I want us to build our own survey drone: a battery-powered fixed-wing aircraft that takes off and lands vertically. Our mapping crews work from farm tracks and clearings with no runway, and their multicopters come home far too early. I need at least 50 minutes on the survey lines at about 20 m/s, with up to 1 kg of payload. The first payload is the camera we already own: 71 x 55 x 34 mm, 270 g, a 34 mm lens looking straight down, and two M3 holes 52 mm apart, one each side of the lens. It has to come out without disturbing anything else.

Crews lay out a hard 3 m square mat, and the whole aircraft must stand inside it. It travels in an estate car, so nothing may be longer than 1.3 m once it's apart, and one person should rig it in about ten minutes. With full payload it can weigh 12.5 kg at most, because one person carries it. It flies from -20 to 40 °C, in dew and light rain. It has to take a 3 g gust, and full control deflection at 28 m/s. A battery that fails in hover mustn't bring it down, and the crew needs a way to cut all drive power from outside.

Count on 60 a year. The airframe, without motors, batteries and electronics, should cost around €2,500 each, and I don't want to spend more than €10,000 on tooling before the first one flies. How and where things get made is up to you.

---

**Getting up, then getting along**

Two very different jobs meet here. At the 12.5 kg limit the aircraft weighs 123 N, and something must lift all of that. On the wing, at a glide ratio near 10, it needs only about 12 N of push.

A tail-sitter uses the same drives for both jobs, but on the mat it stands its wing up into the wind. With 0.62 m² of wing, 8 m/s of wind pushes with about 29 N, high above a narrow foot. Tilting rotors would save the separate pusher drive, 0.36 kg, but each tilt joint would have to carry 46 N of thrust and hold its angle without play. I take four fixed lift rotors and a pusher. The price is 1.2 kg of lift drives carried idle in cruise.

I aim for 9.5 kg with the camera, but my sum of the pieces comes out heavier: about 10.7 kg with the leads, and 11.4 kg with full payload. A hover in gusts usually asks for 1.5 times the weight, so at the 12.5 kg limit each lift drive must give 1.5 x 123 / 4 = 46 N. Bought outrunners of 40 N would leave only 160 / 123 = 1.3. I take the next longer ones, with 4 mm more stack, which give 46 N each and 184 / 112 = 1.64 at 11.4 kg. That is at 25.2 V; the thrust at 18 V, with packs nearly empty, must still be measured. The four weigh 0.15 kg more, and the peak rises from 40 A to about 40 x (46 / 40)^1.5 = 49 A. That is too much for the usual 40 A contacts in the boom plugs, so theirs are of a high-conductivity kind for 60 A.

The lift propellers are 457 mm across. In hover at 11.4 kg each carries 28 N, which takes 230 W ideally and about 330 W at the shaft. At some 5,400 rpm that is 0.58 N m, against 0.85 rated and 1.15 peak. A 380 mm propeller would need a fifth more power. The rotors stand 900 mm apart fore and aft, so 443 mm stays free between the discs and the 290 mm wing chord fits without lying over either. They hang under the booms, so their wash doesn't strike them.

Yaw is the weak axis of such a layout, since it comes only from the motors' reaction torque. I lean each rotor 4.5° outward. At full thrust that gives 46 N x sin 4.5° x 0.45 m = 1.6 N m, in the same sense as the reaction of about 0.96 N m, because the front port and rear starboard propellers turn clockwise.

**A wing that carries two booms**

A span of 2.5 m leaves a quarter of a metre of mat at each tip. At a lift coefficient of 1.2 the wing stalls at about 16 m/s at the mass limit, under 20; this has to be shown in flight. The centre is flat and 1,100 mm wide, with the booms 400 mm out. The outer panels rise by 4° and come off.

One rotor at full thrust twists the centre wing with 46 N x 0.45 m = 21 N m. An open skin would be useless against that. A closed one of 0.4 mm aluminium, with a cell of about 5,000 mm², has a torsional stiffness near 1,800 N m², so a boom turns by only 0.3°. The skin is therefore one sheet, bent at the nose, rolled to the aerofoil and lapped 10 mm on itself at the trailing edge.

Carbon laminate would save about half a kilogram over all the wing skins. But it needs a pair of moulds for every panel and many hours by hand, and €2,500 an airframe doesn't allow that. Aluminium 5052 needs no mould. Birch plywood ribs and webs, cut by laser, slot together and set their own stations. The main spar is an aluminium tube, 16 mm outside, so it grows with the skin in the sun.

A 3 g gust at 11.4 kg lifts with 336 N. An outer panel takes about 23% of it, less 17 N for its own inertia, so 60 N. This acts some 295 mm outside the joint and bends it with 17.7 N m. The joiner, a bent 14 x 2 mm tube in 6061, has a section modulus of 199 mm³ and sees 89 MPa.

**Booms and tail**

Each boom is a 22 x 1 mm aluminium tube held up by two thumb screws 180 mm apart. The worst case is full ruddervator at 28 m/s, 27 N a side. At the rear screw that is 24.4 N m, and the screw's hole is just there. A second tube bonded inside brings the section to about 360 mm³ and the stress to 68 MPa; without it, it would be near 130. Aft of the rear motor a short aluminium stub and then a carbon tube, 16 mm outside, continue to the tail.

The tail is an inverted V between the booms. A stabiliser with two fins would need three panels to steer as well as these two do. Four thin servos move ailerons and ruddervators through pushrods, one to one. At 28 m/s a fully deflected aileron needs roughly 0.23 N m and a ruddervator 0.12, against 0.25 rated and 0.75 at stall.

The control surfaces are polycarbonate film on carbon tubes, running in plain bushes. An aluminium wing shrinks in the cold and a carbon tube doesn't. From 20 to -20 °C an aileron loses about 0.6 mm of room, so I leave 1.2 mm in all between it and its two bushes.

**The pod**

Two packs of 292 Wh lie side by side in the pod, which is 170 mm wide. Hull, nose cover, hatch and rear deck are polycarbonate, vacuum formed on four tools with 3° of draft, over plywood formers and a deck in the parting plane. There are 38 different fittings in nylon; moulds for these alone would burst the tooling budget, so they are printed in powder. They can then carry spigots, pockets and insert holes at no extra cost. Highly loaded metal is turned or cut: 7075 for motor mounts and legs.

The camera stands on a belly hatch with four screws and comes out with it. Its lead has slack for that.

Hover draws about 70 A, and one pack gives 135 A. Both feed a power board, each through an ideal diode, and two banks of MOSFETs in series switch the motor rail. There is room for them: sixteen MOSFETs of 10 x 12 mm take 19 of the 36 cm² between the board's sockets. A key in a cup under the nose closes the gate circuits of both banks; pulled out, it stops all five drives. The control receiver can open them too, by a lead of its own to the key's plug. A supply board makes 5 V for the avionics and 7.4 V for the servos. Leads run up into the wing, out through the ribs and down through a plug in each pylon, which mates as the boom is offered up. Tail leads run inside the booms, and over the rear motors under their fairings. Motors, controllers, servos, packs and avionics are all bought.

**Building and rigging**

Formers and sockets are bonded into the hull, with the deck laid on dry as a jig for the formers, then legs, floor and deck go in, then boards and autopilot, and the upper shells close it. The centre wing is built on its spar, and the skin is sprung round the frame before the end ribs close it. In the field the centre wing can stay on the pod. Two panel screws, four thumb screws and two tail nuts do the rest, and the connectors in these joints mate by themselves. Packs and power board are reached through the hatch; the supply board and autopilot need the wing lifted.

**Check against the brief**

- 50 minutes: to be tested. After three minutes of hover and a 15% reserve, about 420 Wh remain; at 390 W that is 65 minutes, if the glide ratio of 10 holds. But 50 minutes, with the hover and the reserve, take 84% of the packs' energy, which cells at -20 °C may not give. They must be loaded warm, and their capacity measured cold.
- 1 kg payload and 12.5 kg: to be tested. I estimate 11.4 kg; the first aircraft must be weighed and balanced.
- Camera: met; it leaves by its own hatch, 71 x 55 mm through an opening of 76 x 60.
- 3 m mat: met, 2.5 m. The pusher's tip runs 103 mm behind the skid, and in a landing 10° nose-up it comes 18 mm lower. With 14 mm of clearance it would strike at 8°, so legs and skid are long enough for 34 mm, of which 16 mm then remain. The autopilot is set to keep within these 10° near the ground. Beyond 18° a running blade would still shatter, so the autopilot must also stop the pusher before touchdown, and the mat must really be hard and flat.
- 1.3 m packed: met; the pod is longest, at 1.14 m, as long as the lift propellers are turned across their booms.
- Ten minutes: to be tested; eight fasteners, then the hatch, the packs' plugs and the key.
- -20 to 40 °C, dew and light rain: missed in part. The temperatures aren't shown: glued joints and a hover on one pack need tests at both ends. The boards are varnished, and foam tape seals the wing seat and the hatch's rear seam, but not its sides or front. The tape must go round these too, on a lip with room for it like the one at the rear. But the hatch's front bow stands where that lip would lie, with the packs 2 mm behind it, and both bows cut across the tape's way along the sides. How the hatch is stiffened and located without them there has to be worked out. The tail servos' slots open upward, and need rubber boots or waterproof servos.
- 3 g gust: to be tested. The joiner's 89 MPa are well under the 240 at which 6061-T6 yields; the whole wing needs a static load.
- Full control at 28 m/s: to be tested. The boom's 68 MPa rise to some 200 at the edge of the screw's hole, under yield, but fatigue there must still be worked out. The aileron's 0.23 N m is too near the rated 0.25 for an estimate; if a measurement shows more, it needs a stronger servo. I estimate that the tail gives 1.3 mm a newton on each boom, so 35 mm. The ruddervators also have about 0.5° of play. The loss of control and the risk of flutter must be calculated before release, and the booms stiffened if either is too great.
- Failed battery: to be tested. If a pack goes open, the other carries the hover; if it goes short, the diode at its input keeps the good one from feeding it. Hover takes 70 A of the 135 A that one pack gives. With all 135 A the rotors lift 4 x 46 x (135 / 196)^(2/3) = 143 N against 112 N, enough to land but with little left for gusts: 1.28 times the weight, not 1.5. Up to what wind it can land so must be settled before release. The worst transition would draw about 145 A, so the autopilot is set to ease the pusher above 130 A. It does so on two packs as well, and needn't know that one has failed. The diodes also keep the current of braking motors out of the packs, so the rail's voltage must be tested with the motors braking.
- Power cut: to be tested. A MOSFET that has failed shorted would defeat the key if there were only one bank; with two in series, the other still cuts the rail. When the key goes in, the board closes each bank alone first, so that a shorted one shows before the flight. The hand must come from ahead, as the front discs begin 170 mm to either side of the key. So the crew opens both banks by radio, and reaches in only when the discs stand still. The board obeys only a clear command to stop, and a lost link doesn't open the banks.
- €2,500 and €10,000: not costed. Pieces at 60 a year and tools must be priced before release. Sheet skins, laser-cut plywood, printed nylon and only four forming tools serve them.

**Not yet fit for rain**

The model that follows doesn't have the tape round the hatch's sides and front, nor any seal at the tail servos. This holds up its release, since the crews fly in dew and light rain. And nobody may stand beside a hover before diodes, key and radio stop have passed their tests.

design.py (build123d, millimetres) builds the pieces and their assembly, and ends with product, the parts list, where each made piece names the folder of its shop programs. Part 1 of 4:

FILE: design.py
"""Fixed-wing VTOL drone: four lift rotors under twin booms, a pusher, and an inverted V tail. The nose points to -y, the port wing to +x."""
import functools
import math
from bisect import bisect
from itertools import accumulate

from build123d import *

SIDES = (1, -1)  # port, starboard
CUT, KEEP = Mode.SUBTRACT, Mode.INTERSECT
FAR = 2000  # longer than any piece

# ---- Skins and frames
SKIN, TAIL_SKIN = 0.4, 0.3
SKIN_LAP, LAP_BEND = 10, 2  # the lap along the centre wing's trailing edge, and its radius
SHELL, PRINTED_SHELL = 1, 1.2
SEAM, BUTT = 0.08, 0.3  # half the bond line between two shells; the gap where a skin meets an end piece
BOND = 0.1  # glue round ribs, spars and spigots
CLEAR = 0.6  # between a skin's outside and a fitting
GRIP = 0.02  # interference of plugs and pins
DRAFT = 3  # of the forming tools
TAPE, TAPE_SQUEEZE = (6, 1.4), 0.3  # foam sealing tape: wide, and the gap that it fills; it is drawn free, so far into each face
PLY = 3
NOSE = (0.01, 0.009)  # the bend round an aerofoil's nose: its corner lies so far ahead, and its radius, as parts of the chord

# ---- Wing; its frame lies on the main spar, in the chord plane
SPAN = 2500
BREAK = 550  # half the flat centre wing
KINK = 555  # where the joiner bends
DIHEDRAL = 4
INCIDENCE = 3
CHORD, TIP_CHORD = 290, 160
# Thickness and camber, then the station and the radius of each roll of the skin, all as parts of the chord
WING_SECTION = dict(thick=0.09, camber=0.0225, upper=((0.022, 0.17), (0.06, 0.28), (0.12, 0.55), (0.22, 1), (0.35, 1.6), (0.52, 2.2), (0.78, 2.4)), lower=((0.022, 0.11), (0.06, 0.28), (0.13, 1), (0.25, 4)))
SPAR_AT = 0.3  # part of the chord ahead of the spar
WING = Pos(0, -17, 222.5) * Rot(-INCIDENCE, 0, 0)
SPAR_Z, SPAR_D, SPAR_BORE = 5, 16, 14.2  # aluminium like the skin, so that both grow alike in the sun
WEBS, WEB_RIM = (13, 77, 135), 4.5  # shear webs, which are slotted into the ribs; wood left round their holes
PANEL_PIN, PANEL_PIN_D = (125, 4), 6  # it sets an outer panel's incidence
CENTRE_HALF = 546  # of the centre skin
CENTRE_RIBS = (125, 215, 300, 475)
RIB_END = 174  # ribs stop short of the thin trailing edge
SPIGOT = 8  # how far an end piece reaches into the skins
HARDPOINT_W, HOLDER_W = 20, 14  # hardpoints; the pitot's holder
BOLT_X = 35  # wing bolts
BOLTS = ((-55, 217), (90, 213))  # y, and height of the wing's underside there
BOLT_GRIP, BOLT_BOSS, BOLT_INSERT = 17, 13, 0.5  # the insert lies so far under the wing
BEAM_W, BEAMS = 9, (16, 12)  # the saddle's cross beams: wide
LOOM_Y, LOOM_HOLE, EDGE_GUARD = 45, (13, 30), 1.5  # the harness enters through the root hardpoints, whose nylon keeps it so far off the skin's edge
LOCK, LOCK_Z, TONGUE = (538, -35), 1.5, (14, 9, 19)  # screw that keeps an outer panel; its tongue: wide, thick, long
JOINT_PLUG = (60, 5.5)  # aileron plug in the joint ribs
COMPASS, COMPASS_AT = (18, 20, 6), (32, 6)  # in the port end rib, far from packs, magnets and motor leads
PITOT, PITOT_D = (150, 5), 6
PITOT_COLLAR, PITOT_FLANGE, PITOT_PCD = (19, 7, 12), 1.5, 13.5  # the collar: across, and how far ahead of and behind the leading edge
ROOT_BLEND = ((62, 22, 3), (72, 11, 2), (82, 4.5, 0.8), (92, 2, 0), (100, 1.2, 0))  # x, and how far the leading edge is drawn forward and up
BLEND_REACH = 10.5  # the blend ends bluntly so far ahead of the leading edge
HOSE_Y, HOSE_HOLE, HOSE_D = -42, (-21, 7), 2.4  # the pitot's hoses along the wing; where they leave the root hardpoint, and its hole

OUTER = WING * Pos(KINK, 0, SPAR_Z) * Rot(0, -DIHEDRAL, 0) * Pos(0, 0, -SPAR_Z)
PANEL = (3, 650)  # skins of an outer panel, from the kink
TIP = (SPAN / 2 - KINK) / math.cos(math.radians(DIHEDRAL))
TIP_ROWS = ((0, -48, 160), (0.35, -43, 148), (0.65, -32, 125), (0.87, -14, 90), (1, 8, 50))  # part of the cap's width, leading edge, chord
OUTER_RIBS = (55, 160, 290, 420, 550)
JOINER_D, JOINER_WALL, JOINER_BEND, JOINER_LEGS = 14, 2, 60, (125, 170)
TENON = 3  # the outer spar's end in the root rib

# ---- Tail; a panel's frame lies at its middle, at the thickest point
BOOM_X, BOOM_Z = 400, 199
TAIL_Y, TAIL_SLOPE, TAIL_CHORD = 995, 34, 150
TAIL_ROLLS = ((0.022, 0.13), (0.07, 0.26), (0.3, 3.6), (0.58, 1.5))
TAIL_SECTION = dict(thick=0.095, camber=0, upper=TAIL_ROLLS, lower=TAIL_ROLLS)
TAIL_MID, TAIL_HALF = 240, 210  # boom's axis to the panel's middle; half a skin's length
APEX_R = 30
TAIL_SPAR_Y, TAIL_TENON, TAIL_SPAR_HALF = 30, 6, 220  # its tenons, so high, enter root and apex
TAIL_RIBS = (-125, -42, 42, 125)
TAIL = Pos(BOOM_X, TAIL_Y, BOOM_Z) * Rot(0, TAIL_SLOPE, 0) * Pos(-TAIL_MID, 0, 0)
APEX = Pos(0, TAIL_Y, BOOM_Z + BOOM_X * math.tan(math.radians(TAIL_SLOPE)))

# ---- Control surfaces; their frames lie on the hinge, at its middle
FLAP_SKIN = 0.5
PIVOT_D, PIVOT_L, PIVOT_OUT, PIVOT_HOLE = 3, 16, 6, 2.95  # the dowel at one end of a surface, and its reamed hole
HINGE_SCREW = dict(shoulder=6, thread=(2, 4), head=(5, 2))  # the shoulder screw at its other end, which draws out
BUSH, BUSH_FLANGE, BUSH_PLAY = (4.5, 5), (7.5, 0.75), 0.03  # flanged plain bush 3 x 4.5 x 5
SEAT_DEPTH, HINGE_BOSS = 7, 8  # the bush's reamed seat, and the boss round it in the tail and the tip caps
FLAP_RIB, HORN_RIB, END_GAP, END_FLOAT = 6, 12, 1.3, 0.25  # widths of the ribs; gap and play at each end
THRUST = END_GAP - BUSH_FLANGE[1] - END_FLOAT
HORN_T, HORN_TAB, PIN_D, PIN_HOLE = 1.5, (3, 15), 1.97, 2  # the tab lies so far behind the nose tube; the clevis pin runs in a reamed hole
LINK = 66  # servo's axis to the hinge
CLEVIS_L, CLEVIS_THREAD, ROD_D, ROD_IN, ROD_THREAD = 16, 7, 2, 5, 8
AILERON = dict(chord=55, tube=(10, 8), half=323, horn=-220, arm=17, gap=7, screw=-1, spare=0.7)
RUDDERVATOR = dict(chord=44.5, tube=(7, 5), half=209, horn=12, arm=11, gap=5.5, screw=1, spare=0)
AILERON_DROOP, AILERON_POSE, AILERON_RANGE, RUDDERVATOR_RANGE = 3, 8, 20, 25
HINGE_Y = [(1 - SPAR_AT) * chord - AILERON["chord"] for chord in (CHORD, TIP_CHORD)]
HINGE_SWEEP = math.degrees(math.atan2(HINGE_Y[0] - HINGE_Y[1], PANEL[1] - PANEL[0]))
AILERON_HINGE = OUTER * Pos(sum(PANEL) / 2, sum(HINGE_Y) / 2, 3) * Rot(0, 0, -HINGE_SWEEP)
RUDDERVATOR_Y = (1 - SPAR_AT) * TAIL_CHORD - RUDDERVATOR["chord"]
RUDDERVATOR_HINGE = TAIL * Pos(0, RUDDERVATOR_Y, 0)

# ---- Panels: each is one sheet, wrapped round its nose, and lapped on itself or on a rear spar; chord and rear wall are given at both ends
CENTRE_PANEL = dict(section=WING_SECTION, t=SKIN, span=(-CENTRE_HALF, CENTRE_HALF), chords=(CHORD, CHORD), walls=(RIB_END, RIB_END), lap=SKIN_LAP)
OUTER_PANEL = dict(section=WING_SECTION, t=SKIN, span=PANEL, chords=(CHORD, TIP_CHORD), walls=[y - AILERON["gap"] for y in HINGE_Y], lap=0)
TAIL_PANEL = dict(section=TAIL_SECTION, t=TAIL_SKIN, span=(-TAIL_HALF, TAIL_HALF), chords=(TAIL_CHORD, TAIL_CHORD), walls=[RUDDERVATOR_Y - RUDDERVATOR["gap"]] * 2, lap=0)
PRINTED_EDGE = 1.4  # trailing edge of tip caps, tail roots and apex

# ---- Servos: x along the shaft from the arm, z toward the cover
SERVO_X, SERVO_Y, SERVO_T = (-30, -3), (-6, 18), 9
SERVO_LUG, SERVO_LUG_T = (-16, 15.5), 1.5  # along the case; to each side of its middle
SERVO_MID = sum(SERVO_Y) / 2
COVER, COVER_D, COVER_Z, COVER_SEAT = Pos(-12, SERVO_MID, 0), 50, (5.2, 6.6), 2.25
AILERON_LINK_SLOPE = 1.8
AILERON_SERVO = AILERON_HINGE * Rot(AILERON_LINK_SLOPE, 0, 0) * Pos(AILERON["horn"], -LINK, 0) * Rot(0, 180, 0)
RUDDERVATOR_SERVO = RUDDERVATOR_HINGE * Pos(RUDDERVATOR["horn"], -LINK, 0)

# ---- Booms; a boom's frame lies on its axis, midway between the rotors
BOOM = Pos(BOOM_X, 0, BOOM_Z)
BOOM_D, BOOM_WALL = 22, 1
ROTOR_Y, LEAN, ROTOR_POSES = 450, 4.5, (4, 12, 6, -6)
THUMB_Y, THUMB_L = 90, 41
KNOB, WAVE_WASHER = (7.5, 15, 5, 1.5), 0.5  # neck, rim, height, knurled band
SLEEVE_D, SLEEVE_FLANGE, SLEEVE_BORE, SLEEVE_TOP = 7, (12, 1), 5.3, 12
DOUBLER, DOUBLER_BORE, DOUBLER_Y = 20, 17, (-130, 150)  # a tube, ground to enter the boom, that carries it past its holes
PADS, PAD_D = ((-THUMB_Y, 22.5), (THUMB_Y, 20.5)), 15  # y, and height of the wing's insert; the pads on which the wing bears
PYLON_Y, PYLON_W, PYLON_FOOT = (-103, 140), 25, 4.5
BOOM_PLUG_Y, BOOM_PLUG_Z, BOOM_SLOT = 28, 17, (7, 40)  # height of the plug's flange; the slot for its solder cups
DSUB = dict(flange=(12.5, 53, 0.8), nose=(8.4, 39, 6), body=(10.7, 41.3, 4.5), cups=(5.6, 37, 5), mated=6.2)  # D-sub 9W4, shell size 3
DSUB_POLES = (-15.5, -8.5, 8.5, 15.5)  # its power contacts
PLINTH, PLINTH_PLAY = (13, 54), 0.3  # it carries the plug up into the wing

# ---- Motor mounts: origin on the motor's axis, y along the boom toward the pylon
MOUNT_D, MOUNT_WAIST = 32, 26
MOUNT_TOP, MOUNT_FACE, MOUNT_BOTTOM = 8.5, 2, -7
NECK_TOP, NECK_Y, MOUNT_FILLET = 11.5, 33, 3  # the rear mount carries the tail, and is left so high over its motor; the radius of every step
MOUNT_STEP, MOUNT_BAY, MOUNT_BAY_W, MOUNT_BAY_R = 26, 102, 18, 4.5
MOUNT_COLLAR, MOUNT_SHOULDER, MOUNT_SPIGOT, MOUNT_BORE = 105, 111, 28, (14, 98)
MOUNT_PIN_Y = 125
MOUNT_SINK, MOUNT_SHAFT_HOLE = 6.8, 11  # countersunk screws centre the motor; only the front mount and the motor plate have the hole
MOUNT_NOSE = 16  # the front mount ends so far ahead of the motor's axis
AFT_COLLAR, AFT_SHOULDER, AFT_SPIGOT, AFT_BORE, AFT_PIN_Y = -33, -36, 22, (12, -30), -47  # rear mount
GROOVE_W, GROOVES = 5, ((10, (-30, NECK_Y)), (3.5, (-32.5, -29.5)), (3.5, (96, 102)))  # floor and ends: the tail lead's way over the rear motor, and into both bores
FAIRING_SCREW_X, FAIRING_SCREW_Y, FAIRING_SEAT = 6, (42, 86), 10.5
FAIRING_WALL, FAIRING_MID, FAIRING_HEM = 1.2, -5, (-14, -8)  # the hem: round the motor, and at the boom
ESC_SIZE, ESC_Y = (17, 48, 9), 63
PHASE_PLUG, PLUG_NOSE, PLUG_GRIP = (16, 6.5), 7.5, 8  # a controller's plug for the motor; how far power plugs enter and stand out
STUB_L, STUB_TUBE, STUB_BORE, STUB_THREAD = 112, 17, 18, 12  # the tube is bored out at both ends
STUB_RING, STUB_GROOVE, STUB_GROOVE_Y = (20, 1.5), 2, 13.3  # the O-ring that brakes the nut; its groove: wide, and from the end
FERRULE = dict(spigot=16, flange=(20.6, 2), shank=(13.8, 30), bore=10)
TAIL_PLUG_L = 10
NUT = dict(d=25, length=19.5, mouth=(22.4, 4.5), thread=14.5, room=17, core=21, lip=16.4)
TAIL_BOOM_D, TAIL_BOOM_END = 16, -10  # its end, from the tail's frame
STUB_END = ROTOR_Y - AFT_SHOULDER + STUB_L
# y, half width, top, bottom
FAIRING_TAIL = ((111, 15, 12.8, -14.5), (134, 13.2, 12.8, -13.5))
FRONT_FAIRING = ((-40, 3, -3, -7), (-38, 10, 1.5, -11), (-32, 18.5, 6.5, -15), (-20, 26, 10.8, -19), (0, 30, 12.6, -21), (25, 27, 12.8, -20), (81, 19.5, 12.8, -17), *FAIRING_TAIL)
REAR_FAIRING = ((-52, 13.6, 12.8, -14), (-38, 19, 13.6, -18), (-22, 26, 14.3, -26), (0, 28.5, 14.3, -30), (25, 26, 14.3, -25), (81, 19, 12.8, -17), *FAIRING_TAIL)
FAIRING_FULLNESS = (2.3, 2.6)  # of the front and the rear fairing's top

# ---- Motors and propellers: the base's face on z = 0, the propeller toward +z
LIFT_MOTOR = dict(d=48, height=33, stack=20, roof=3.5, stud=(4, 5))
PUSHER_MOTOR = dict(d=49, height=42, stack=20, roof=5.5, stud=(6, 20))
MOTOR_BASE_D, MOTOR_BASE_T, MOTOR_PCD, MOTOR_TUBE_D, STATOR_D = 42, 5, 25, 16, 41  # four M3 on a 25 mm circle, the usual outrunner face
MOTOR_BEARING, CLIP_Z = (6, 13, 5), 1.2  # 686
HUB_SCREWS, HUB_T, CLAMP_T, PUSHER_HUB_T = 12, 4, 1.5, 10  # two M3 12 mm apart, the usual lift propeller hub
LIFT_PROP = dict(d=457, pitch=155, hub=(22, HUB_T), blade=((0.03, 17, 3.6), (0.11, 19, 3.4), (0.19, 33, 3.2), (0.28, 42, 3), (0.45, 40, 2.6), (0.65, 31, 2), (0.85, 20, 1.4), (0.96, 12, 1), (1, 5, 0.8)))  # radius, chord, thickness
PUSHER_PROP = dict(d=305, pitch=254, hub=(22, PUSHER_HUB_T), blade=((0.04, 14, 7), (0.12, 15, 6), (0.24, 20, 4.4), (0.42, 22, 3.2), (0.62, 19, 2.3), (0.82, 14, 1.6), (0.94, 9, 1.1), (1, 3, 0.8)))
PUSHER_POSE = 3

# ---- Pod; its frame starts at the nose and rises aft, in the parting plane of its shells
POD = Pos(0, -570, 147) * Rot(2, 0, 0)
POD_END = 1075
# station, half width, depth, height, fullness below and above
POD_ROWS = ((0, 0, 0, 0, 2, 2), (10, 25, 14, 14, 2.1, 2.1), (35, 45, 25, 28, 2.2, 2.2), (80, 64, 36, 44, 2.2, 2.3), (135, 75, 43, 56, 2.2, 2.5), (200, 80, 48, 66, 2.2, 2.9),
            (300, 84, 54, 74, 2.2, 3.6), (430, 85, 58, 78, 2.2, 4.6), (530, 83, 58, 80, 2.2, 4.6), (630, 74, 55, 72, 2.2, 4), (760, 56, 46, 55, 2.2, 3), (900, 41, 37, 40, 2.1, 2.3), (POD_END, 33, 33, 33, 2, 2))
HATCH, SADDLE_END, SADDLE_LIPS = (135, 430), 775, (8, 10)  # the saddle's lips lie under the hatch and the rear deck
PANEL_GAP = 0.3  # half the gap round the hatch
FORMERS = (131, 280, 436, 660, 795, 940, 1048)
DRAIN_Y, DRAIN_D, LIMBER_D = 380, 4, 7  # the lowest point of the hull, and the notches that lead water there
SHEER_T, SHEER_RAIL, SHEER_Y = 4, 14, (25, 1058)
SHEER_BAYS = ((137, 622), (752, 965))
TAB_W, TAB_IN, TAB_PLAY = 5, 8, 0.3  # a former's tab: wide, and in from the shell; play round the hatch's tabs
FLOOR_Z, FLOOR_HALF, FLOOR_NECK, FLOOR_TONGUE, FLOOR_Y = -28, 52, 46, 30, (133, 680)
MAGNET, MAGNET_AT = (8, 4), (66, 149)
HATCH_SCREW_Y, HATCH_SEAT, HATCH_BOWS = 412, 70, (139, 396)
FIREWALL_T, FIREWALL_SPIGOT, FIREWALL_BORE, FIREWALL_PCD, PLATE_D, PLATE_T = 3, 14, 45, 55, 64, 3
VENT_R, VENT_D, GROMMET_LIP = 17.5, 11, (14, 1.5)  # cooling and lead holes in the motor plate
INLETS, INLET_D = (835, 860, 885), 12
PUSHER = POD * Pos(0, POD_END + FIREWALL_T + PLATE_T, 0) * Rot(-90, 0, 0)

# ---- Legs: origin at the foot, z up the blade
LEG_T, LEG_TIP, LEG_ROOT, LEG_TANG, LEG_SCREW = 3, 10, 24, 24, 17
FOOT_WALL, FOOT_L, FOOT_STRETCH = 0.6, 12, 0.15  # rubber cap
LEG_SPLAY, LEG_L, SKID_L = 26, 139.25, 151  # so long that the pusher clears the ground 10° nose-up
SOCKET_D, SOCKET_CHEEK, SOCKET_WALL, SOCKET_PLAY, LEG_WASHER = 28, 4.5, 3, 0.4, 0.5
LEG = Pos(127.75, -150, (LEG_T / 2 + FOOT_WALL) * math.sin(math.radians(LEG_SPLAY))) * Rot(0, -LEG_SPLAY, 0) * Pos(0, 0, FOOT_WALL)
SKID = Pos(0, 460, FOOT_WALL)

# ---- Equipment, in the pod's frame
PACK, PACK_CORNER, PACK_Y, STRAPS, STRAP = (45, 195, 72), 3, 240, (195, 305), (20, 1)  # 6S3P of upright 21700 cells
# The boards: size, station and half the spacing of the screws. The power board lies under the hatch, the supply board under the wing
POWER_BOARD, SUPPLY_BOARD = dict(size=(86, 82), y=384, holes=(38, 36)), dict(size=(88, 68), y=513, holes=(39, 24))
BOARD_T, BOARD_CORNER, BOARD_HOLE, STANDOFF = 2, 3, 3.2, 6
STANDOFF_FLATS, STANDOFF_STUD, STANDOFF_NECK, STANDOFF_THREAD = 5.5, 6, 0.75, 4.5
XT90, XT60 = dict(size=(21, 10.5, 14), pitch=11, hole=6, nose=9, grip=12), dict(size=(15.6, 8.2, 12), pitch=7.2, hole=4.5, nose=PLUG_NOSE, grip=PLUG_GRIP)  # AMASS shells and poles
PACK_SOCKETS, DRIVE_SOCKETS = ((17, -28), (-17, -28)), ((22, 34), (-22, 34), (0, 34))  # two packs; two booms and the pusher
XH_PITCH, XH_SHELL, XH_NOSE, XH_GRIP = 2.5, (2.4, 5.5, 7), 5.5, 4  # JST XH: its shell is so much longer than its poles
POWER_PLUGS = dict(link=(5, 38, 4, 90), key=(3, -38, 4, 90))  # poles, place and turn on the board
SUPPLY_PLUGS = dict(link=(5, 0, -22, 90), main=(5, 0, 8, 90), port=(10, 39, 0, 90), starboard=(10, -39, 0, 90), outputs=(10, 0, 29, 0), backup=(3, -24, 29, 0), camera=(3, 24, 29, 0))
SIGNAL_PLUG, SIGNAL_NOSE, SIGNAL_GRIP = (9, 4.2), 4, 5  # the latching plugs of autopilot and camera
CAMERA, CAMERA_Y, CAMERA_Z, LENS, CAMERA_SCREW = (71, 55, 34), 583, -22, (34, 32), 26
PORT_D, PORT_LAP, PORT_OPENING = 100, 10, (76, 60, 6)  # the payload's port in the belly: its frame laps the hull so far, and leaves this opening
PAYLOAD_SCREWS, PAYLOAD_SEAT, PAYLOAD_T = (22, 38), -51, 2
PAYLOAD_BOSS, PAYLOAD_PLAY = 8.4, 0.4  # the hatch's four bosses, and the room round each in the frame
PAYLOAD_HOLE, PAYLOAD_SINK = 3.6, 6.5  # for M3: ISO 273 coarse, and the counterbore of DIN 974
TRAY, TRAY_Y, DAMPERS = (62, 108, 1.5), 686, (24, 48)
DAMPER = dict(ball=10, high=11, neck=6, lip=(7.5, 1.2), bore=4)  # hollow silicone ball between two trays
AUTOPILOT, AUTOPILOT_PITCH, AUTOPILOT_ROWS = (44, 84, 13), 10, (4, 9.3)  # its sockets lie in both ends
TRAY_Z = DAMPER["high"] - SHEER_T / 2
GPS, GPS_Y = (50, 15), 75
RADIO, RADIO_AT, AERIAL, RECEIVER, RECEIVER_AT = (50, 28, 11), (-25, 459), 70, (18, 36, 8), (-44, 642)
SENSOR, SENSOR_AT = (14, 24, 9), (43, 638)  # airspeed sensor
PUSHER_ESC, PUSHER_ESC_Y = (30, 56, 14), 996  # it comes out through the firewall
ARMING, ARMING_Y, ARMING_Z, ARMING_CUP, ARMING_GRIP = (10.2, 5.2, 12), 108, -22, (30, 1.5), 15  # XT30 key in a cup under the nose, clear of the rotors


# ======== Helpers
def flip(place, side):
    """The port place, or its mirror image to starboard."""
    (x, y, z), (a, b, c) = place.position, place.orientation
    return Location((side * x, y, z), (a, side * b, side * c))


def point(place, x=0, y=0, z=0):
    return (place * Pos(x, y, z)).position


def way(place, x=0, y=0, z=0):
    return (point(place, x, y, z) - place.position).normalized()


def block(xs, ys, zs, mode=Mode.ADD):
    """A box feature between limits; a single number is a width about the middle."""
    limits = [v if isinstance(v, (tuple, list)) else (-v / 2, v / 2) for v in (xs, ys, zs)]
    with Locations(tuple(sum(v) / 2 for v in limits)):
        Box(*(abs(v[1] - v[0]) for v in limits), mode=mode)


def barrel(d, span, at=(0, 0), axis="Z", mode=Mode.ADD):
    """A round boss or bore along an axis; at gives the other two coordinates."""
    mid = sum(span) / 2
    where, turn = {"X": ((mid, *at), (0, 90, 0)), "Y": ((at[0], mid, at[1]), (90, 0, 0)), "Z": ((*at, mid), (0, 0, 0))}[axis]
    with Locations(where):
        Cylinder(d / 2, abs(span[1] - span[0]), rotation=turn, mode=mode)


def mouth(d, end, into, at=(0, 0), axis="Z", size=0.5):
    """The lead-in chamfer of a bore that starts at end and runs the way of into."""
    mid = end + into * size / 2
    where, turn = {"X": ((mid, *at), (0, 90, 0)), "Y": ((at[0], mid, at[1]), (-90, 0, 0)), "Z": ((*at, mid), (0, 0, 0))}[axis]
    with Locations(where):
        Cone(*(d / 2 + size, d / 2)[::into], size, rotation=turn, mode=CUT)


def polygon(points, plane=Plane.XY):
    return plane * Face(Wire.make_polygon([(*p, 0) for p in points]))


def turned(profile, axis="Z"):
    """A solid of revolution from (diameter, position) pairs."""
    if axis == "Z":
        return Solid.revolve(polygon([(d / 2, z) for d, z in profile], Plane.XZ), 360, Axis.Z)
    return Solid.revolve(polygon([(-d / 2, y) for d, y in profile]), 360, Axis.Y)


def starboard(port):
    with BuildPart() as piece:
        add(port)
        mirror(about=Plane.YZ, mode=Mode.REPLACE)
    return piece.part


def glide(rows, t):
    """The row at t, on curves that pass through the given rows and never overshoot them."""
    rates = [[(v - u) / (b[0] - a[0]) for u, v in zip(a, b)] for a, b in zip(rows, rows[1:])]
    slopes = [rates[0], *([2 * p * q / (p + q) if p * q > 0 else 0 for p, q in zip(a, b)] for a, b in zip(rates, rates[1:])), rates[-1]]
    k = min(max(bisect([r[0] for r in rows], t) - 1, 0), len(rows) - 2)
    h = rows[k + 1][0] - rows[k][0]
    f = (t - rows[k][0]) / h
    return [(1 + 2 * f) * (1 - f) ** 2 * a + f * (1 - f) ** 2 * h * p + f * f * (3 - 2 * f) * b + f * f * (f - 1) * h * q for a, b, p, q in zip(rows[k], rows[k + 1], slopes[k], slopes[k + 1])]


def arch(y, half, base, high, fullness, draft=0):
    """Half a rounded section at station y, from +x over to -x; a negative high hangs below base."""
    lean = math.tan(math.radians(draft)) * abs(high)
    fine = []
    for k in range(401):
        c, rise = math.cos(k * math.pi / 400), abs(math.sin(k * math.pi / 400)) ** (2 / fullness) * (0 < k < 400)
        fine.append(Vector((half - lean * rise) * math.copysign(abs(c) ** (2 / fullness), c), y, base + high * rise))
    run = [0, *accumulate((b - a).length for a, b in zip(fine, fine[1:]))]
    spots = [(bisect(run, s := run[-1] * k / 16) - 1, s) for k in range(1, 16)]
    points = [fine[0], *(fine[i] + (fine[i + 1] - fine[i]) * ((s - run[i]) / (run[i + 1] - run[i])) for i, s in spots), fine[-1]]
    ways = [Vector(-lean, 0, up * high).normalized() * (run[-1] / 16) for up in (1, -1)]
    return Edge.make_spline(points, ways, parameters=list(range(17)), scale=False)


# ======== Aerofoils. A section is a row of corners, each with the radius of its bend, from the upper rear edge round the nose to the lower one.
def flanks(section, chord, edge, lead=None, least=None, lap=0):
    """The upper and the lower flank from the nose; their corners lie on a NACA four-digit aerofoil. The radii are those of the least chord."""
    lead, least, both_flanks = -SPAR_AT * chord if lead is None else lead, least or chord, []
    for side, rolls in zip(SIDES, (section["upper"], section["lower"])):
        corners = [(Vector(lead - NOSE[0] * chord, 0), NOSE[1] * least)]
        for u, radius in rolls:
            half = 5 * section["thick"] * (0.2969 * math.sqrt(u) - 0.126 * u - 0.3516 * u ** 2 + 0.2843 * u ** 3 - 0.1036 * u ** 4)
            rise = section["camber"] * (1 - ((u - 0.4) / (0.4 if u < 0.4 else 0.6)) ** 2)
            corners.append((Vector(lead + u * chord, (rise + side * half) * chord), radius * least))
        both_flanks.append([*corners, (Vector(lead + chord, side * edge / 2), 0)])
    upper, lower = both_flanks
    if lap:  # the upper flank ends flat on the lower one
        upper.insert(-1, (upper[-1][0] - (lower[-1][0] - lower[-2][0]).normalized() * lap, LAP_BEND))
    return upper, lower


def around(upper, lower):
    return [*upper[::-1], *lower[1:]]


def tapered(panel, size, x):
    (x0, x1), (a, b) = panel["span"], panel[size]
    return a + (b - a) * (x - x0) / (x1 - x0)


def panel_flanks(panel, x):
    chord = tapered(panel, "chords", x)
    return flanks(panel["section"], chord, (2 * panel["t"] + BOND) * chord / panel["chords"][0], least=panel["chords"][1], lap=panel["lap"])


def walled(panel, x, ahead=0):
    """The section as far as the rear wall, or so far ahead of it."""
    short = []
    for corners, at_tip in zip(panel_flanks(panel, x), panel_flanks(panel, panel["span"][1])):
        k = sum(p.X < panel["walls"][1] for p, _ in at_tip)
        (a, _), (b, _) = corners[k - 1:k + 1]
        short.append([*corners[:k], (a + (b - a) * ((tapered(panel, "walls", x) - ahead - a.X) / (b.X - a.X)), 0)])
    return around(*short)


def skin_section(panel, x):
    """The outside of a skin."""
    return around(*panel_flanks(panel, x)) if panel["lap"] else walled(panel, x)


def rounded(corners, grow=0):
    """The points of a section, grown outward: its two ends, and between them the start, middle and end of each bend."""
    ways = [(b - a).normalized() for (a, _), (b, _) in zip(corners, corners[1:])]
    out = lambda along: Vector(along.Y, -along.X).normalized()
    points = [corners[0][0] + out(ways[0]) * grow]
    for (corner, radius), come, go in zip(corners[1:], ways, ways[1:]):
        signed = math.copysign(radius, come.cross(go).Z)
        centre = corner - come * radius * math.tan(math.radians(come.get_angle(go)) / 2) - out(come) * signed
        points += [centre + out(along) * (signed + grow) for along in (come, come + go, go)]
    return [*points, corners[-1][0] + out(ways[-1]) * grow]


def section_edges(points, x):
    p = [Vector(x, q.X, q.Y) for q in points]
    edges = [Edge.make_line(*p[:2])]
    for k in range(1, len(p) - 1, 3):
        edges += [Edge.make_three_point_arc(*p[k:k + 3]), Edge.make_line(*p[k + 2:k + 4])]
    return edges


def closed(points, x):
    edges = section_edges(points, x)
    return Face(Wire([*edges, Edge.make_line(edges[-1] @ 1, edges[0] @ 0)]))


def room(panel, x, gap=BOND):
    """The points of what is bonded inside a skin."""
    return rounded(walled(panel, x, PLY + BOND), -panel["t"] - gap)


def outline(panel, x, gap=BOND):
    return closed(room(panel, x, gap), x)


def outside(x, grow=0):
    """The centre wing's whole section."""
    return closed(rounded(skin_section(CENTRE_PANEL, 0), grow), x)


def printed_section(section, chord, x, lead=None):
    return closed(rounded(around(*flanks(section, chord, PRINTED_EDGE, lead))), x)


def wing_body(panel, span):
    return Solid.make_loft([outline(panel, x).outer_wire() for x in span], ruled=True)


def height(points, y, side):
    """Of the upper (1) or lower (-1) flank at y."""
    return side * max(side * (a.Y + (b.Y - a.Y) * (y - a.X) / (b.X - a.X)) for a, b in zip(points, points[1:]) if (a.X - y) * (b.X - y) < 0)


def inside_at(panel, x, y):
    """The top and the bottom of the room in a skin."""
    points = room(panel, x)
    return [height(points, y, side) for side in SIDES]


def window(panel, x, ys, web):
    """A lightening hole with round ends, centred at ys, that leaves web above and below."""
    ends = []
    for y in ys:
        high, low = inside_at(panel, x, y)
        ends.append((Vector(x, y, (high + low) / 2), (high - low) / 2 - web))
    (a, ra), (b, rb) = ends
    along = (b - a).normalized()
    tilt = (ra - rb) / (b - a).length
    up, down = (along * tilt + Vector(0, -along.Z, along.Y) * (side * math.sqrt(1 - tilt ** 2)) for side in SIDES)
    return Face(Wire([Edge.make_three_point_arc(a + down * ra, a - along * ra, a + up * ra), Edge.make_line(a + up * ra, b + up * rb),
                      Edge.make_three_point_arc(b + up * rb, b + along * rb, b + down * rb), Edge.make_line(b + down * rb, a + down * ra)]))


def windows(panel, x, spans, web, reach):
    """Cuts lightening holes, sized at x, through reach."""
    for ys in spans:
        extrude(Pos(reach[0] - x, 0, 0) * window(panel, x, ys, web), reach[1] - reach[0], (1, 0, 0), mode=CUT)


def drilled(holes):
    """Cuts holes given as (place, diameter, half depth); each runs down its place's z."""
    for place, d, reach in holes:
        with Locations(place):
            barrel(d, (-reach, reach), mode=CUT)


def skin(panel, cutouts=(), holes=()):
    """Cutouts are (place, face), and are cut while the sheet is flat; holes are drilled once it is bent."""
    sections = []
    for x in panel["span"]:
        face, back = (section_edges(rounded(skin_section(panel, x), grow), x) for grow in (0, -panel["t"]))
        sections.append(Face(Wire([*face, Edge.make_line(face[-1] @ 1, back[-1] @ 1), *back[::-1], Edge.make_line(back[0] @ 0, face[0] @ 0)])))
    with BuildPart() as piece:
        loft(sections, ruled=True)
        for place, cutout in cutouts:
            extrude(place * cutout, 4, both=True, mode=CUT)
        drilled(holes)
    return piece.part


def web_slot(panel, x, y, reach):
    """Cuts a rib's half of the halving joint with the web at y."""
    block(reach, (y - PLY / 2 - BOND, y + PLY / 2 + BOND), (sum(inside_at(panel, x, y)) / 2, 40), CUT)


def web(panel, y, span, ribs, tenon=None):
    """A shear web that is bonded to both flanks, and drops into the ribs, given as (x, width); its slots set their stations."""
    def edges_at(x):
        tops, bottoms = zip(*(inside_at(panel, x, y + side * PLY / 2) for side in SIDES))
        return min(tops), max(bottoms)

    stations = [span[0], *(x for x, _ in ribs), span[1]]
    ends = [span[0], *(x + side * wide / 2 for x, wide in ribs for side in (-1, 1)), span[1]]
    with BuildPart() as piece:
        with BuildSketch(Plane.XZ.offset(-y)):
            Polygon(*((x, edges_at(x)[1]) for x in stations), *((x, edges_at(x)[0]) for x in stations[::-1]), align=None)
            for x, wide in ribs:
                with Locations((x, sum(inside_at(panel, x, y)) / 2)):
                    Rectangle(wide + 2 * BOND, 40, align=(Align.CENTER, Align.MAX), mode=CUT)
            for a, b in zip(ends[::2], ends[1::2]):  # lightening holes
                top, bottom = edges_at(b)
                d = round(top - bottom - 2 * WEB_RIM)
                if d >= 6 and (count := int((b - a) / (d + 12))):
                    with Locations(((a + b) / 2, (top + bottom) / 2)), GridLocations((b - a) / count, 0, count, 1):
                        Circle(d / 2, mode=CUT)
            if tenon:
                long, high = tenon
                for x, side in zip(span, (-1, 1)):
                    with Locations((x + side * long / 2, 0)):
                        Rectangle(long, high)
        extrude(amount=PLY / 2, both=True)
    return piece.part


def rear_spar(panel):
    """It closes a skin ahead of its control surface, and lies about its own middle."""
    (x0, x1), (y0, y1) = panel["span"], panel["walls"]
    half = math.hypot(x1 - x0, y1 - y0) / 2 - 0.5
    root, tip = (rounded(skin_section(panel, x), -panel["t"] - BOND) for x in (x0, x1))
    with BuildPart() as spar:
        with BuildSketch(Plane.XZ):
            Polygon((-half, root[-1].Y), (half, tip[-1].Y), (half, tip[0].Y), (-half, root[0].Y), align=None)
        extrude(amount=PLY / 2, both=True)
    return spar.part


# ======== Centre wing
FROM_WORLD = WING.inverse()
FROM_BOOM = FROM_WORLD * Pos(0, 0, BOOM_Z)
DOWN = Rot(180, 0, 0)
LEAD = -SPAR_AT * CHORD


def underside(x, y):
    """The place on the centre wing's flat underside, with z into the wing."""
    points = rounded(skin_section(CENTRE_PANEL, 0))
    flat = points[-1] - points[-2]
    return Pos(x, y, height(points, y, -1)) * Rot(math.degrees(math.atan2(flat.Y, flat.X)), 0, 0)


CENTRE_HOLES = [*((FROM_WORLD * Pos(side * BOLT_X, y, z + BOLT_GRIP + 4), BOLT_BOSS + 1.5, 8) for y, z in BOLTS for side in SIDES),
                *((FROM_WORLD * Pos(side * BOLT_X, y, z) * DOWN, 6, 4) for y, z in BOLTS for side in SIDES),
                *((FROM_BOOM * Pos(side * BOOM_X, y, z - 3) * DOWN, 7, 6) for y, z in PADS for side in SIDES),
                *((Pos(side * LOCK[0], LOCK[1], -6) * DOWN, 9, 5) for side in SIDES),
                (Pos(BOLT_X, HOSE_HOLE[0], -6) * DOWN, HOSE_HOLE[1] + 2 * EDGE_GUARD, 5), (Pos(PITOT[0], LEAD, PITOT[1]) * Rot(90, 0, 0), PITOT_D + 1, 20)]


def centre_cutouts():
    """For the harness, and for the booms' plugs."""
    plug_y = point(FROM_BOOM, 0, BOOM_PLUG_Y, BOOM_PLUG_Z).Y
    sizes = ((BOLT_X, LOOM_Y, [v + 2 * EDGE_GUARD for v in LOOM_HOLE], LOOM_HOLE[0] / 2), (BOOM_X, plug_y, [v + 2 * EDGE_GUARD for v in PLINTH], 4))
    return [(underside(side * x, y), (face := Face.make_rect(*size)).fillet_2d(r, face.vertices())) for x, y, size, r in sizes for side in SIDES]


def make_centre_skin():
    return skin(CENTRE_PANEL, centre_cutouts(), CENTRE_HOLES)


def make_main_spar():
    with BuildPart() as tube:
        barrel(SPAR_D, (-BREAK, BREAK), axis="X")
        barrel(SPAR_BORE, (-BREAK, BREAK), axis="X", mode=CUT)
    return tube.part


def centre_web(number):
    row = [(BOLT_X, HARDPOINT_W), (BOOM_X, HARDPOINT_W), *((x, PLY) for x in CENTRE_RIBS)]
    ribs = sorted([*((side * x, wide) for x, wide in row for side in SIDES), *[(PITOT[0], HOLDER_W)] * (number == 0)])
    half = CENTRE_HALF - SPIGOT - BOND
    return web(CENTRE_PANEL, WEBS[number], (-half, half), ribs)


def make_front_web():
    return centre_web(0)


def make_middle_web():
    return centre_web(1)


def make_rear_web():
    return centre_web(2)


def centre_rib_blank(width):
    extrude(outline(CENTRE_PANEL, -width / 2), width, (1, 0, 0))
    barrel(SPAR_D + 2 * BOND, (-width, width), (0, SPAR_Z), "X", CUT)
    for y in WEBS:
        web_slot(CENTRE_PANEL, 0, y, 2 * width)


def make_centre_rib():
    with BuildPart() as rib:
        centre_rib_blank(PLY)
        windows(CENTRE_PANEL, 0, ((-62, -22), (28, 64), (89, 126)), 4, (-PLY, PLY))  # ways for the pitot's hoses and the harness
    return rib.part


def make_root_hardpoint():
    with BuildPart() as rib:
        centre_rib_blank(HARDPOINT_W)
        windows(CENTRE_PANEL, 0, ((-68, -56), (-21.5, -20), (28, 63), (87, 90), (123, 127), (144, 156)), 3, (-HARDPOINT_W, HARDPOINT_W))
        with BuildSketch(Plane.XY.offset(SPAR_Z)):  # the harness and the hoses turn down into the pod
            with Locations((0, LOOM_Y)):
                SlotOverall(*LOOM_HOLE[::-1], rotation=90)
            with Locations((0, HOSE_HOLE[0])):
                Circle(HOSE_HOLE[1] / 2)
        extrude(amount=-20, mode=CUT)
        for y, z in BOLTS:
            with Locations(FROM_WORLD * Pos(0, y, z)):
                barrel(BOLT_BOSS + 0.5, (BOLT_GRIP - 2, 40), mode=CUT)  # takes the fairing's boss
                barrel(5.5, (-5, 40), mode=CUT)
    return rib.part


def make_boom_hardpoint():
    (wide, long), flange = PLINTH, BOOM_PLUG_Z + DSUB["mated"] + 2 * DSUB["flange"][2]
    with BuildPart() as rib:
        centre_rib_blank(HARDPOINT_W)
        windows(CENTRE_PANEL, 0, ((-54, -22), (87, 92), (121, 126), (144, 156)), 3, (-HARDPOINT_W, HARDPOINT_W))
        with Locations(FROM_BOOM * Pos(0, BOOM_PLUG_Y, 0)):
            block(wide + 2 * PLINTH_PLAY, long + 2 * PLINTH_PLAY, (0, flange), CUT)  # it pilots the pylon's plinth, and the socket is bonded to its roof
            block(DSUB["body"][0] + 2 * BOND, DSUB["body"][1] + 2 * BOND, (0, flange + DSUB["body"][2] + DSUB["cups"][2] + 0.3), CUT)
            block(FAR, long - 6, (flange + DSUB["body"][2], flange + DSUB["body"][2] + DSUB["cups"][2] + 0.3), CUT)  # the socket's leads leave sideways; those for the outer panel pass by
        with Locations(FROM_BOOM):
            for y, z in PADS:
                barrel(6, (0, z + 9), (0, y), mode=CUT)  # M5 insert
                barrel(7, (0, z), (0, y), mode=CUT)
    return rib.part


def make_pitot_holder():
    with BuildPart() as rib:
        centre_rib_blank(HOLDER_W)
        block(FAR, (-80, WEBS[0] + 7), FAR, KEEP)
        block(FAR, (-62, -14), (0, 11), CUT)  # hoses
        barrel(PITOT_D + 2 * BOND, (-90, -60), (0, PITOT[1]), "Y", CUT)
    return rib.part


PITOT_FACE = LEAD - PITOT_COLLAR[1]
PITOT_SCREWS = [(PITOT_PCD / 2 * x, PITOT[1] + PITOT_PCD / 2 * z) for x, z in ((1, 0), (0, 1), (-1, 0), (0, -1))]


def make_pitot_collar():
    """It is bonded on the leading edge, and the pitot's flange is screwed to it."""
    d, _, behind = PITOT_COLLAR
    with BuildPart() as collar:
        barrel(d, (PITOT_FACE, LEAD + behind), (0, PITOT[1]), "Y")
        extrude(outside(-d, BOND), 2 * d, (1, 0, 0), mode=CUT)
        block(FAR, (LEAD + 1.5, 0), (-d, 0), CUT)  # no feather edge under the wing
        barrel(PITOT_D + 3 * BOND, (PITOT_FACE, 0), (0, PITOT[1]), "Y", CUT)
        mouth(PITOT_D + 3 * BOND, PITOT_FACE, 1, (0, PITOT[1]), "Y", 0.3)
        for at in PITOT_SCREWS:
            barrel(3, (PITOT_FACE, PITOT_FACE + 4), at, "Y", CUT)  # M2 insert
    return collar.part


@functools.cache
def make_port_root_blend():
    """It runs the leading edge into the pod's side."""
    sections, end = [], LEAD + 24
    for x, forward, up in ROOT_BLEND:
        top, bottom = (height(rounded(skin_section(CENTRE_PANEL, 0), 0.9 + forward / 10), end, side) for side in SIDES)
        corners = [(Vector(end, top), 0), (Vector(LEAD + 8 - forward / 2, 9.7 + forward / 6), 24), (Vector(LEAD - 3.2 - forward, up), 3.2), (Vector(LEAD + 8 - forward / 2, -7.2), 14), (Vector(end, bottom), 0)]
        sections.append(closed(rounded(corners), x))
    with BuildPart() as blend:
        loft(sections)
        extrude(outside(0, BOND), 200, (1, 0, 0), mode=CUT)
        add(FROM_WORLD * POD * stretch(pod_body(1, -CLEAR / 2), (HATCH[1], HATCH[1] + 80)), mode=CUT)
        extrude(FROM_WORLD * POD * Pos(0, -CLEAR, 0) * fairing_plan(-2 * CLEAR), 100, way(FROM_WORLD * POD, z=1), mode=CUT)  # so that the fairing lifts off
        block(FAR, (-FAR, LEAD - BLEND_REACH), FAR, CUT)
    return blend.part


def make_starboard_root_blend():
    return starboard(make_port_root_blend())


JOINT_WINDOWS = ((26, 40), (90, 108))
JOINT_PLUG_SIZE = (12, 6, 10)  # wide, thick, long


def plug_pocket(span):
    (y, z), (wide, thick, _) = JOINT_PLUG, JOINT_PLUG_SIZE
    block(span, (y - wide / 2 - BOND, y + wide / 2 + BOND), (z - thick / 2 - BOND, z + thick / 2 + BOND), CUT)


@functools.cache
def make_port_end_rib():
    face, inside = CENTRE_HALF + BUTT, CENTRE_HALF - SPIGOT
    wide, thick, long = TONGUE
    deep = BREAK - long - 3
    with BuildPart() as rib:
        with BuildPart(mode=Mode.PRIVATE) as blocks:  # only those of the lock, the compass and the pin reach further in
            block((inside, face), FAR, FAR)
            for y, across in ((LOCK[1], wide + 6), (COMPASS_AT[0], COMPASS[1] + 4), (PANEL_PIN[0], PANEL_PIN_D + 5)):
                block((deep, inside), (y - across / 2, y + across / 2), FAR)
        extrude(outline(CENTRE_PANEL, deep), face - deep, (1, 0, 0))
        add(blocks.part, mode=KEEP)
        extrude(outside(face), BREAK - face, (1, 0, 0))
        windows(CENTRE_PANEL, 0, JOINT_WINDOWS[1:], 2.5, (inside, BREAK))
        barrel(SPAR_D + 2 * BOND, (inside, BREAK), (0, SPAR_Z), "X", CUT)
        mouth(SPAR_D + 2 * BOND, inside, 1, (0, SPAR_Z), "X")
        barrel(PANEL_PIN_D + 2 * BOND, (deep + 2, BREAK), PANEL_PIN, "X", CUT)
        mouth(PANEL_PIN_D + 2 * BOND, BREAK, -1, PANEL_PIN, "X")
        block((BREAK - long - 1, BREAK), (LOCK[1] - wide / 2 - 0.3, LOCK[1] + wide / 2 + 0.3), (LOCK_Z, LOCK_Z + thick + 0.4), CUT)
        barrel(4.5, (-10, LOCK_Z), LOCK, mode=CUT)
        barrel(7.6, (-10, LOCK_Z - 3), LOCK, mode=CUT)
        plug_pocket((inside, BREAK))
        with Locations((0, *COMPASS_AT)):
            block((BREAK - COMPASS[0] - 2, BREAK), COMPASS[1] + 2 * BOND, COMPASS[2] + 2 * BOND, CUT)
            block((deep, BREAK), 9, 4.5, CUT)  # its lead
    return rib.part


def make_starboard_end_rib():
    return starboard(make_port_end_rib())


# ======== Outer panels
FROM_OUTER = OUTER.inverse()


def cover_opening(panel, servo):
    return [(panel.inverse() * servo * COVER * Pos(0, 0, COVER_Z[1]), Face(Wire.make_circle(COVER_D / 2 + 0.5)))]


@functools.cache
def make_port_outer_skin():
    return skin(OUTER_PANEL, cover_opening(OUTER, AILERON_SERVO))


def make_starboard_outer_skin():
    return starboard(make_port_outer_skin())


def make_outer_spar():
    """It lies about y = 0, so that it serves both panels."""
    with BuildPart() as spar:
        add(Pos(0, -WEBS[0], 0) * web(OUTER_PANEL, WEBS[0], (PANEL[0] + SPIGOT - TENON + BOND, PANEL[1] - SPIGOT - 2), [(x, PLY) for x in OUTER_RIBS]))
    return spar.part


def make_outer_rear_spar():
    return rear_spar(OUTER_PANEL)

def outer_rib(number):
    x = OUTER_RIBS[number] + PLY / 2  # the smaller, outboard face
    lead, rear = -SPAR_AT * tapered(OUTER_PANEL, "chords", x), tapered(OUTER_PANEL, "walls", x)
    with BuildPart() as rib:
        extrude(Pos(-OUTER_RIBS[number], 0, 0) * outline(OUTER_PANEL, x), PLY, (-1, 0, 0))
        if x < JOINER_LEGS[1]:
            barrel(JOINER_D + 2 * BOND, (-PLY, PLY), (0, SPAR_Z), "X", CUT)
        web_slot(OUTER_PANEL, OUTER_RIBS[number], WEBS[0], 2 * PLY)
        windows(OUTER_PANEL, x, ((lead + 22, -21 if x < JOINER_LEGS[1] else -3), (28, rear - 14)), 3.5, (-PLY, PLY))
    return rib.part


def make_outer_rib_a():
    return outer_rib(0)


def make_outer_rib_b():
    return outer_rib(1)


def make_outer_rib_c():
    return outer_rib(2)


def make_outer_rib_d():
    return outer_rib(3)


def make_outer_rib_e():
    return outer_rib(4)


def end_gap(surface, end):
    """From that end of a surface to the face on which its bush bears. The dowel's end has play to spare, since the skin shrinks in the cold and the carbon tube doesn't."""
    return END_GAP + surface["spare"] * (end != surface["screw"])


def bush_seat(surface, end):
    """In a hinge's frame: the reamed seat of the bush at that end; behind it, the way in for the hinge screw, or room for the dowel's tip."""
    face, deep = surface["half"] + end_gap(surface, end), BUSH[1] - BUSH_FLANGE[1]
    barrel(BUSH[0], (end * face, end * (face + SEAT_DEPTH)), axis="X", mode=CUT)
    mouth(BUSH[0], end * face, end, axis="X", size=0.3)
    if end == surface["screw"]:
        barrel(HINGE_SCREW["head"][0] + 0.6, (end * (face + deep), end * (face + 50)), axis="X", mode=CUT)


@functools.cache
def make_port_root_rib():
    face, (wide, thick, long) = PANEL[0] - BUTT, TONGUE
    joint, spigot = BREAK + 0.2, PANEL[0] + SPIGOT
    with BuildPart() as rib:
        extrude(outside(-10), 10 + PANEL[0] + 2 * SPIGOT, (1, 0, 0))
        with Locations(FROM_OUTER * AILERON_HINGE):
            block(2 * (AILERON["half"] + END_GAP), (-AILERON["gap"], FAR), 60, CUT)
            bush_seat(AILERON, -1)
        block((face, FAR), (-FAR, HINGE_Y[0] - AILERON["gap"] + 1), FAR, CUT)
        add(wing_body(OUTER_PANEL, (face, spigot)))
        windows(OUTER_PANEL, spigot, JOINT_WINDOWS, 2.5, (-10, 20))
        block((spigot - TENON, 20), (WEBS[0] - PLY / 2 - BOND, WEBS[0] + PLY / 2 + BOND), FAR, CUT)
        barrel(JOINER_D + 3 * BOND, (-10, 20), (0, SPAR_Z), "X", CUT)
        barrel(JOINER_D + 1.2, (-10, 2), (0, SPAR_Z), "X", CUT)  # room for the joiner's bend
        with Locations(FROM_OUTER * WING):
            block((0, joint), FAR, 100, CUT)
            block((BREAK - long, joint), (LOCK[1] - wide / 2, LOCK[1] + wide / 2), (LOCK_Z, LOCK_Z + thick))
            barrel(5, (LOCK_Z, LOCK_Z + thick), LOCK, mode=CUT)  # M4 insert
            barrel(PANEL_PIN_D + 2 * BOND, (joint, BREAK + 12), PANEL_PIN, "X", CUT)
            plug_pocket((joint, BREAK + 20))
        nose = rib.faces().filter_by(lambda f: abs(point(FROM_WORLD * OUTER, *f.center()).X - (BREAK - long)) < 0.01)[0]
        chamfer(nose.edges(), 1)
    return rib.part


def make_starboard_root_rib():
    return starboard(make_port_root_rib())


@functools.cache
def make_port_tip_cap():
    face, seat = PANEL[1] + BUTT, AILERON["half"] + end_gap(AILERON, 1)
    inboard = -way(FROM_OUTER * AILERON_HINGE, x=1)
    with BuildPart() as cap:
        loft([printed_section(WING_SECTION, chord, face + f * (TIP - face), lead) for f, lead, chord in TIP_ROWS])
        with Locations(FROM_OUTER * AILERON_HINGE):
            block(2 * seat, (-AILERON["gap"], FAR), 60, CUT)
            barrel(HINGE_BOSS, (seat, seat + SEAT_DEPTH), axis="X")  # square to the swept hinge, for the bush's flange
            bush_seat(AILERON, 1)
        extrude(outline(OUTER_PANEL, face, 1.5 * BOND), SPIGOT, inboard)
        loft([Pos(x - face, 0, 0) * window(OUTER_PANEL, face, ys, rim) for x, ys, rim in ((face - SPIGOT - 1, (-26, 36), 1.4), (face + 28, (-16, 32), 3))], mode=CUT)
    return cap.part


def make_starboard_tip_cap():
    return starboard(make_port_tip_cap())


def make_joiner():
    """The kink's corner is the origin; the inner leg lies along -x."""
    turn = JOINER_BEND * math.tan(math.radians(DIHEDRAL / 2))
    with BuildPart() as tube:
        with BuildLine(Plane.XZ):
            inner = Line((-JOINER_LEGS[0], 0), (-turn, 0))
            bend = JernArc((-turn, 0), (1, 0), JOINER_BEND, DIHEDRAL)
            PolarLine(bend @ 1, JOINER_LEGS[1] - turn, DIHEDRAL)
        with BuildSketch(Plane.YZ.offset(-JOINER_LEGS[0])):
            Circle(JOINER_D / 2)
            Circle(JOINER_D / 2 - JOINER_WALL, mode=CUT)
        sweep()
    return tube.part


# ======== Tail
TAIL_WINDOW = (-27, 17)


def make_tail_skin():
    return skin(TAIL_PANEL, cover_opening(TAIL, RUDDERVATOR_SERVO))


def make_tail_spar():
    half = TAIL_HALF + BUTT - SPIGOT - BOND
    return web(TAIL_PANEL, TAIL_SPAR_Y, (-half, half), [(x, PLY) for x in TAIL_RIBS], (TAIL_SPAR_HALF - half, TAIL_TENON))


def make_tail_rear_spar():
    return rear_spar(TAIL_PANEL)


def make_tail_rib():
    with BuildPart() as rib:
        extrude(outline(TAIL_PANEL, -PLY / 2), PLY, (1, 0, 0))
        web_slot(TAIL_PANEL, 0, TAIL_SPAR_Y, 2 * PLY)
        windows(TAIL_PANEL, 0, (TAIL_WINDOW,), 2.4, (-PLY, PLY))
    return rib.part


def tail_end(end, length):
    """In a panel's frame: the stub that closes that end, with its spigot, the spar's mortise and the hinge's boss."""
    face = end * (TAIL_HALF + BUTT)
    extrude(printed_section(TAIL_SECTION, TAIL_CHORD, face), length, (end, 0, 0))
    extrude(outline(TAIL_PANEL, face), SPIGOT, (-end, 0, 0))
    barrel(HINGE_BOSS, (face, face + end * (length - 1)), (RUDDERVATOR_Y, 0), "X")
    block((0, end * (TAIL_SPAR_HALF + 0.2)), (TAIL_SPAR_Y - PLY / 2 - BOND, TAIL_SPAR_Y + PLY / 2 + BOND), TAIL_TENON + 2 * BOND, CUT)


@functools.cache
def make_port_tail_root():
    across = TAIL_BOOM_D + 3.6
    with BuildPart() as root:
        tail_end(1, TAIL_MID - TAIL_HALF)
        with Locations((TAIL_MID, 0, 0)):
            add(turned([(0, -80), (across - 1.6, -80), (across, -70), (across, 25), (14, 75), (4, 112), (0, 112)], "Y"))
            add(turned([(0, -81), (TAIL_BOOM_D + 1.2, -81), (TAIL_BOOM_D + 2 * BOND, -79), (TAIL_BOOM_D + 2 * BOND, TAIL_BOOM_END), (TAIL_BOOM_D - 2, TAIL_BOOM_END), (TAIL_BOOM_D - 2, 20), (11.5, 50), (0, 50)], "Y"), mode=CUT)
        windows(TAIL_PANEL, 0, ((-26, -16),), 1.4, (0, TAIL_MID - across / 2 - 2))
        windows(TAIL_PANEL, 0, ((-4, 18),), 1.4, (0, TAIL_MID))  # the servo lead's way into the boom
        with Locations((0, RUDDERVATOR_Y, 0)):
            bush_seat(RUDDERVATOR, 1)
    return root.part


def make_starboard_tail_root():
    return starboard(make_port_tail_root())


def make_tail_apex():
    bend = TAIL_MID - BOOM_X / math.cos(math.radians(TAIL_SLOPE)) + APEX_R * math.tan(math.radians(TAIL_SLOPE))  # where the arc starts, in the panel's frame
    about = Axis((bend, 0, -APEX_R), (0, -1, 0))
    with BuildPart() as half:
        tail_end(-1, -bend - TAIL_HALF - BUTT)
        revolve(printed_section(TAIL_SECTION, TAIL_CHORD, bend), about, TAIL_SLOPE)
        windows(TAIL_PANEL, 0, (TAIL_WINDOW,), 1.2, (bend, 0))
        revolve(window(TAIL_PANEL, bend, TAIL_WINDOW, 1.2), about, TAIL_SLOPE, mode=CUT)
        with Locations((0, RUDDERVATOR_Y, 0)):
            bush_seat(RUDDERVATOR, -1)
    with BuildPart() as apex:
        add(APEX.inverse() * TAIL * half.part)
        mirror(about=Plane.YZ)
    return apex.part


# ======== Control surfaces, servo frames and linkage
def flap_shape(surface):
    """Inside radius of the skin round the nose tube, its flanks' angle and their length."""
    r, chord = surface["tube"][0] / 2 + BOND / 2, surface["chord"]
    return r, math.degrees(math.asin(r / math.hypot(chord, BOND)) - math.atan2(BOND, chord)), math.sqrt(chord ** 2 + BOND ** 2 - r ** 2)


def flap_line(surface, grow, x):
    r, angle, length = flap_shape(surface)
    s, c = math.sin(math.radians(angle)), math.cos(math.radians(angle))
    top, tail = ((r + grow) * s, (r + grow) * c), ((r + grow) * s + length * c, (r + grow) * c - length * s)
    return [Vector(x, *p) for p in (tail, top, (-r - grow, 0), (top[0], -top[1]), (tail[0], -tail[1]))]


def flap_edges(p):
    return [Edge.make_line(*p[:2]), Edge.make_three_point_arc(*p[1:4]), Edge.make_line(*p[3:])]


def horn_slot(surface):
    return [surface["tube"][0] / 2 + y for y in HORN_TAB]


def flap_skin(surface):
    outside, inside = (flap_line(surface, grow, -surface["half"]) for grow in (FLAP_SKIN, 0))
    y0, y1 = horn_slot(surface)
    with BuildPart() as piece:
        extrude(Face(Wire([*flap_edges(outside), Edge.make_line(outside[-1], inside[-1]), *flap_edges(inside), Edge.make_line(inside[0], outside[0])])), 2 * surface["half"], (1, 0, 0))
        block((surface["horn"] - HORN_T / 2 - BOND, surface["horn"] + HORN_T / 2 + BOND), (y0 - 2 * BOND, y1 + 2 * BOND), 30, CUT)
    return piece.part


def flap_rib(surface):
    """The end rib at +x; its outer face lies on x = 0."""
    line = flap_line(surface, -BOND / 2, 0)
    with BuildPart() as rib:
        extrude(Face(Wire([*flap_edges(line), Edge.make_line(line[-1], line[0])])), FLAP_RIB, (-1, 0, 0))
        block(FAR, (0.85 * surface["chord"], FAR), FAR, CUT)
        barrel(surface["tube"][1] - BOND, (-FLAP_RIB - SPIGOT, 0), axis="X")
        chamfer(rib.edges().group_by(Axis.X)[0], 0.5)
        barrel(PIVOT_D + 3, (0, THRUST), axis="X")  # runs against the bush's flange
        barrel(PIVOT_HOLE, (PIVOT_OUT - PIVOT_L, 2), axis="X", mode=CUT)  # for the dowel, or for the hinge screw's M2 insert
        mouth(PIVOT_HOLE, THRUST, -1, axis="X", size=0.3)
    return rib.part


def horn_rib(surface):
    """A block behind the nose tube that holds the horn's tab and leads its torque into the tube."""
    line, (y0, y1), d = flap_line(surface, -BOND / 2, -HORN_RIB / 2), horn_slot(surface), surface["tube"][0]
    with BuildPart() as rib:
        extrude(Face(Wire([*flap_edges(line), Edge.make_line(line[-1], line[0])])), HORN_RIB, (1, 0, 0))
        block(FAR, (0.36 * d, y1 + 6), FAR, KEEP)
        barrel(d + BOND, (-HORN_RIB, HORN_RIB), axis="X", mode=CUT)
        block(HORN_T + 3 * BOND, (y0 - 2 * BOND, y1 + 2 * BOND), FAR, CUT)
    return rib.part


def horn(surface):
    """In the hinge's frame, pointing to +z."""
    (y0, y1), arm, eye = horn_slot(surface), surface["arm"], 2.6
    tail, top = flap_line(surface, FLAP_SKIN + BOND / 2, 0)[:2]
    on = lambda y, side=1: (y, side * (top.Z + (tail.Z - top.Z) * (y - top.Y) / (tail.Y - top.Y)))
    with BuildPart() as plate:
        with BuildSketch(Plane.YZ):
            Polygon(on(y0, -1), on(y1, -1), on(y1), on(y1 + 3), (y1 + 3, on(y1)[1] + 1), (eye * 0.5, arm + eye * 0.866), (-eye * 0.707, arm - eye * 0.707), on(y0 - 3), on(y0), align=None)
            with Locations((0, arm)):
                Circle(eye + 0.1)
                Circle(PIN_HOLE / 2, mode=CUT)
        extrude(amount=HORN_T / 2, both=True)
    return plate.part


def make_aileron_skin():
    return flap_skin(AILERON)


def make_ruddervator_skin():
    return flap_skin(RUDDERVATOR)


def make_aileron_end_rib():
    return flap_rib(AILERON)


def make_ruddervator_end_rib():
    return flap_rib(RUDDERVATOR)


def make_aileron_horn_rib():
    return horn_rib(AILERON)


def make_ruddervator_horn_rib():
    return horn_rib(RUDDERVATOR)


def make_aileron_horn():
    return horn(AILERON)


def make_ruddervator_horn():
    return horn(RUDDERVATOR)
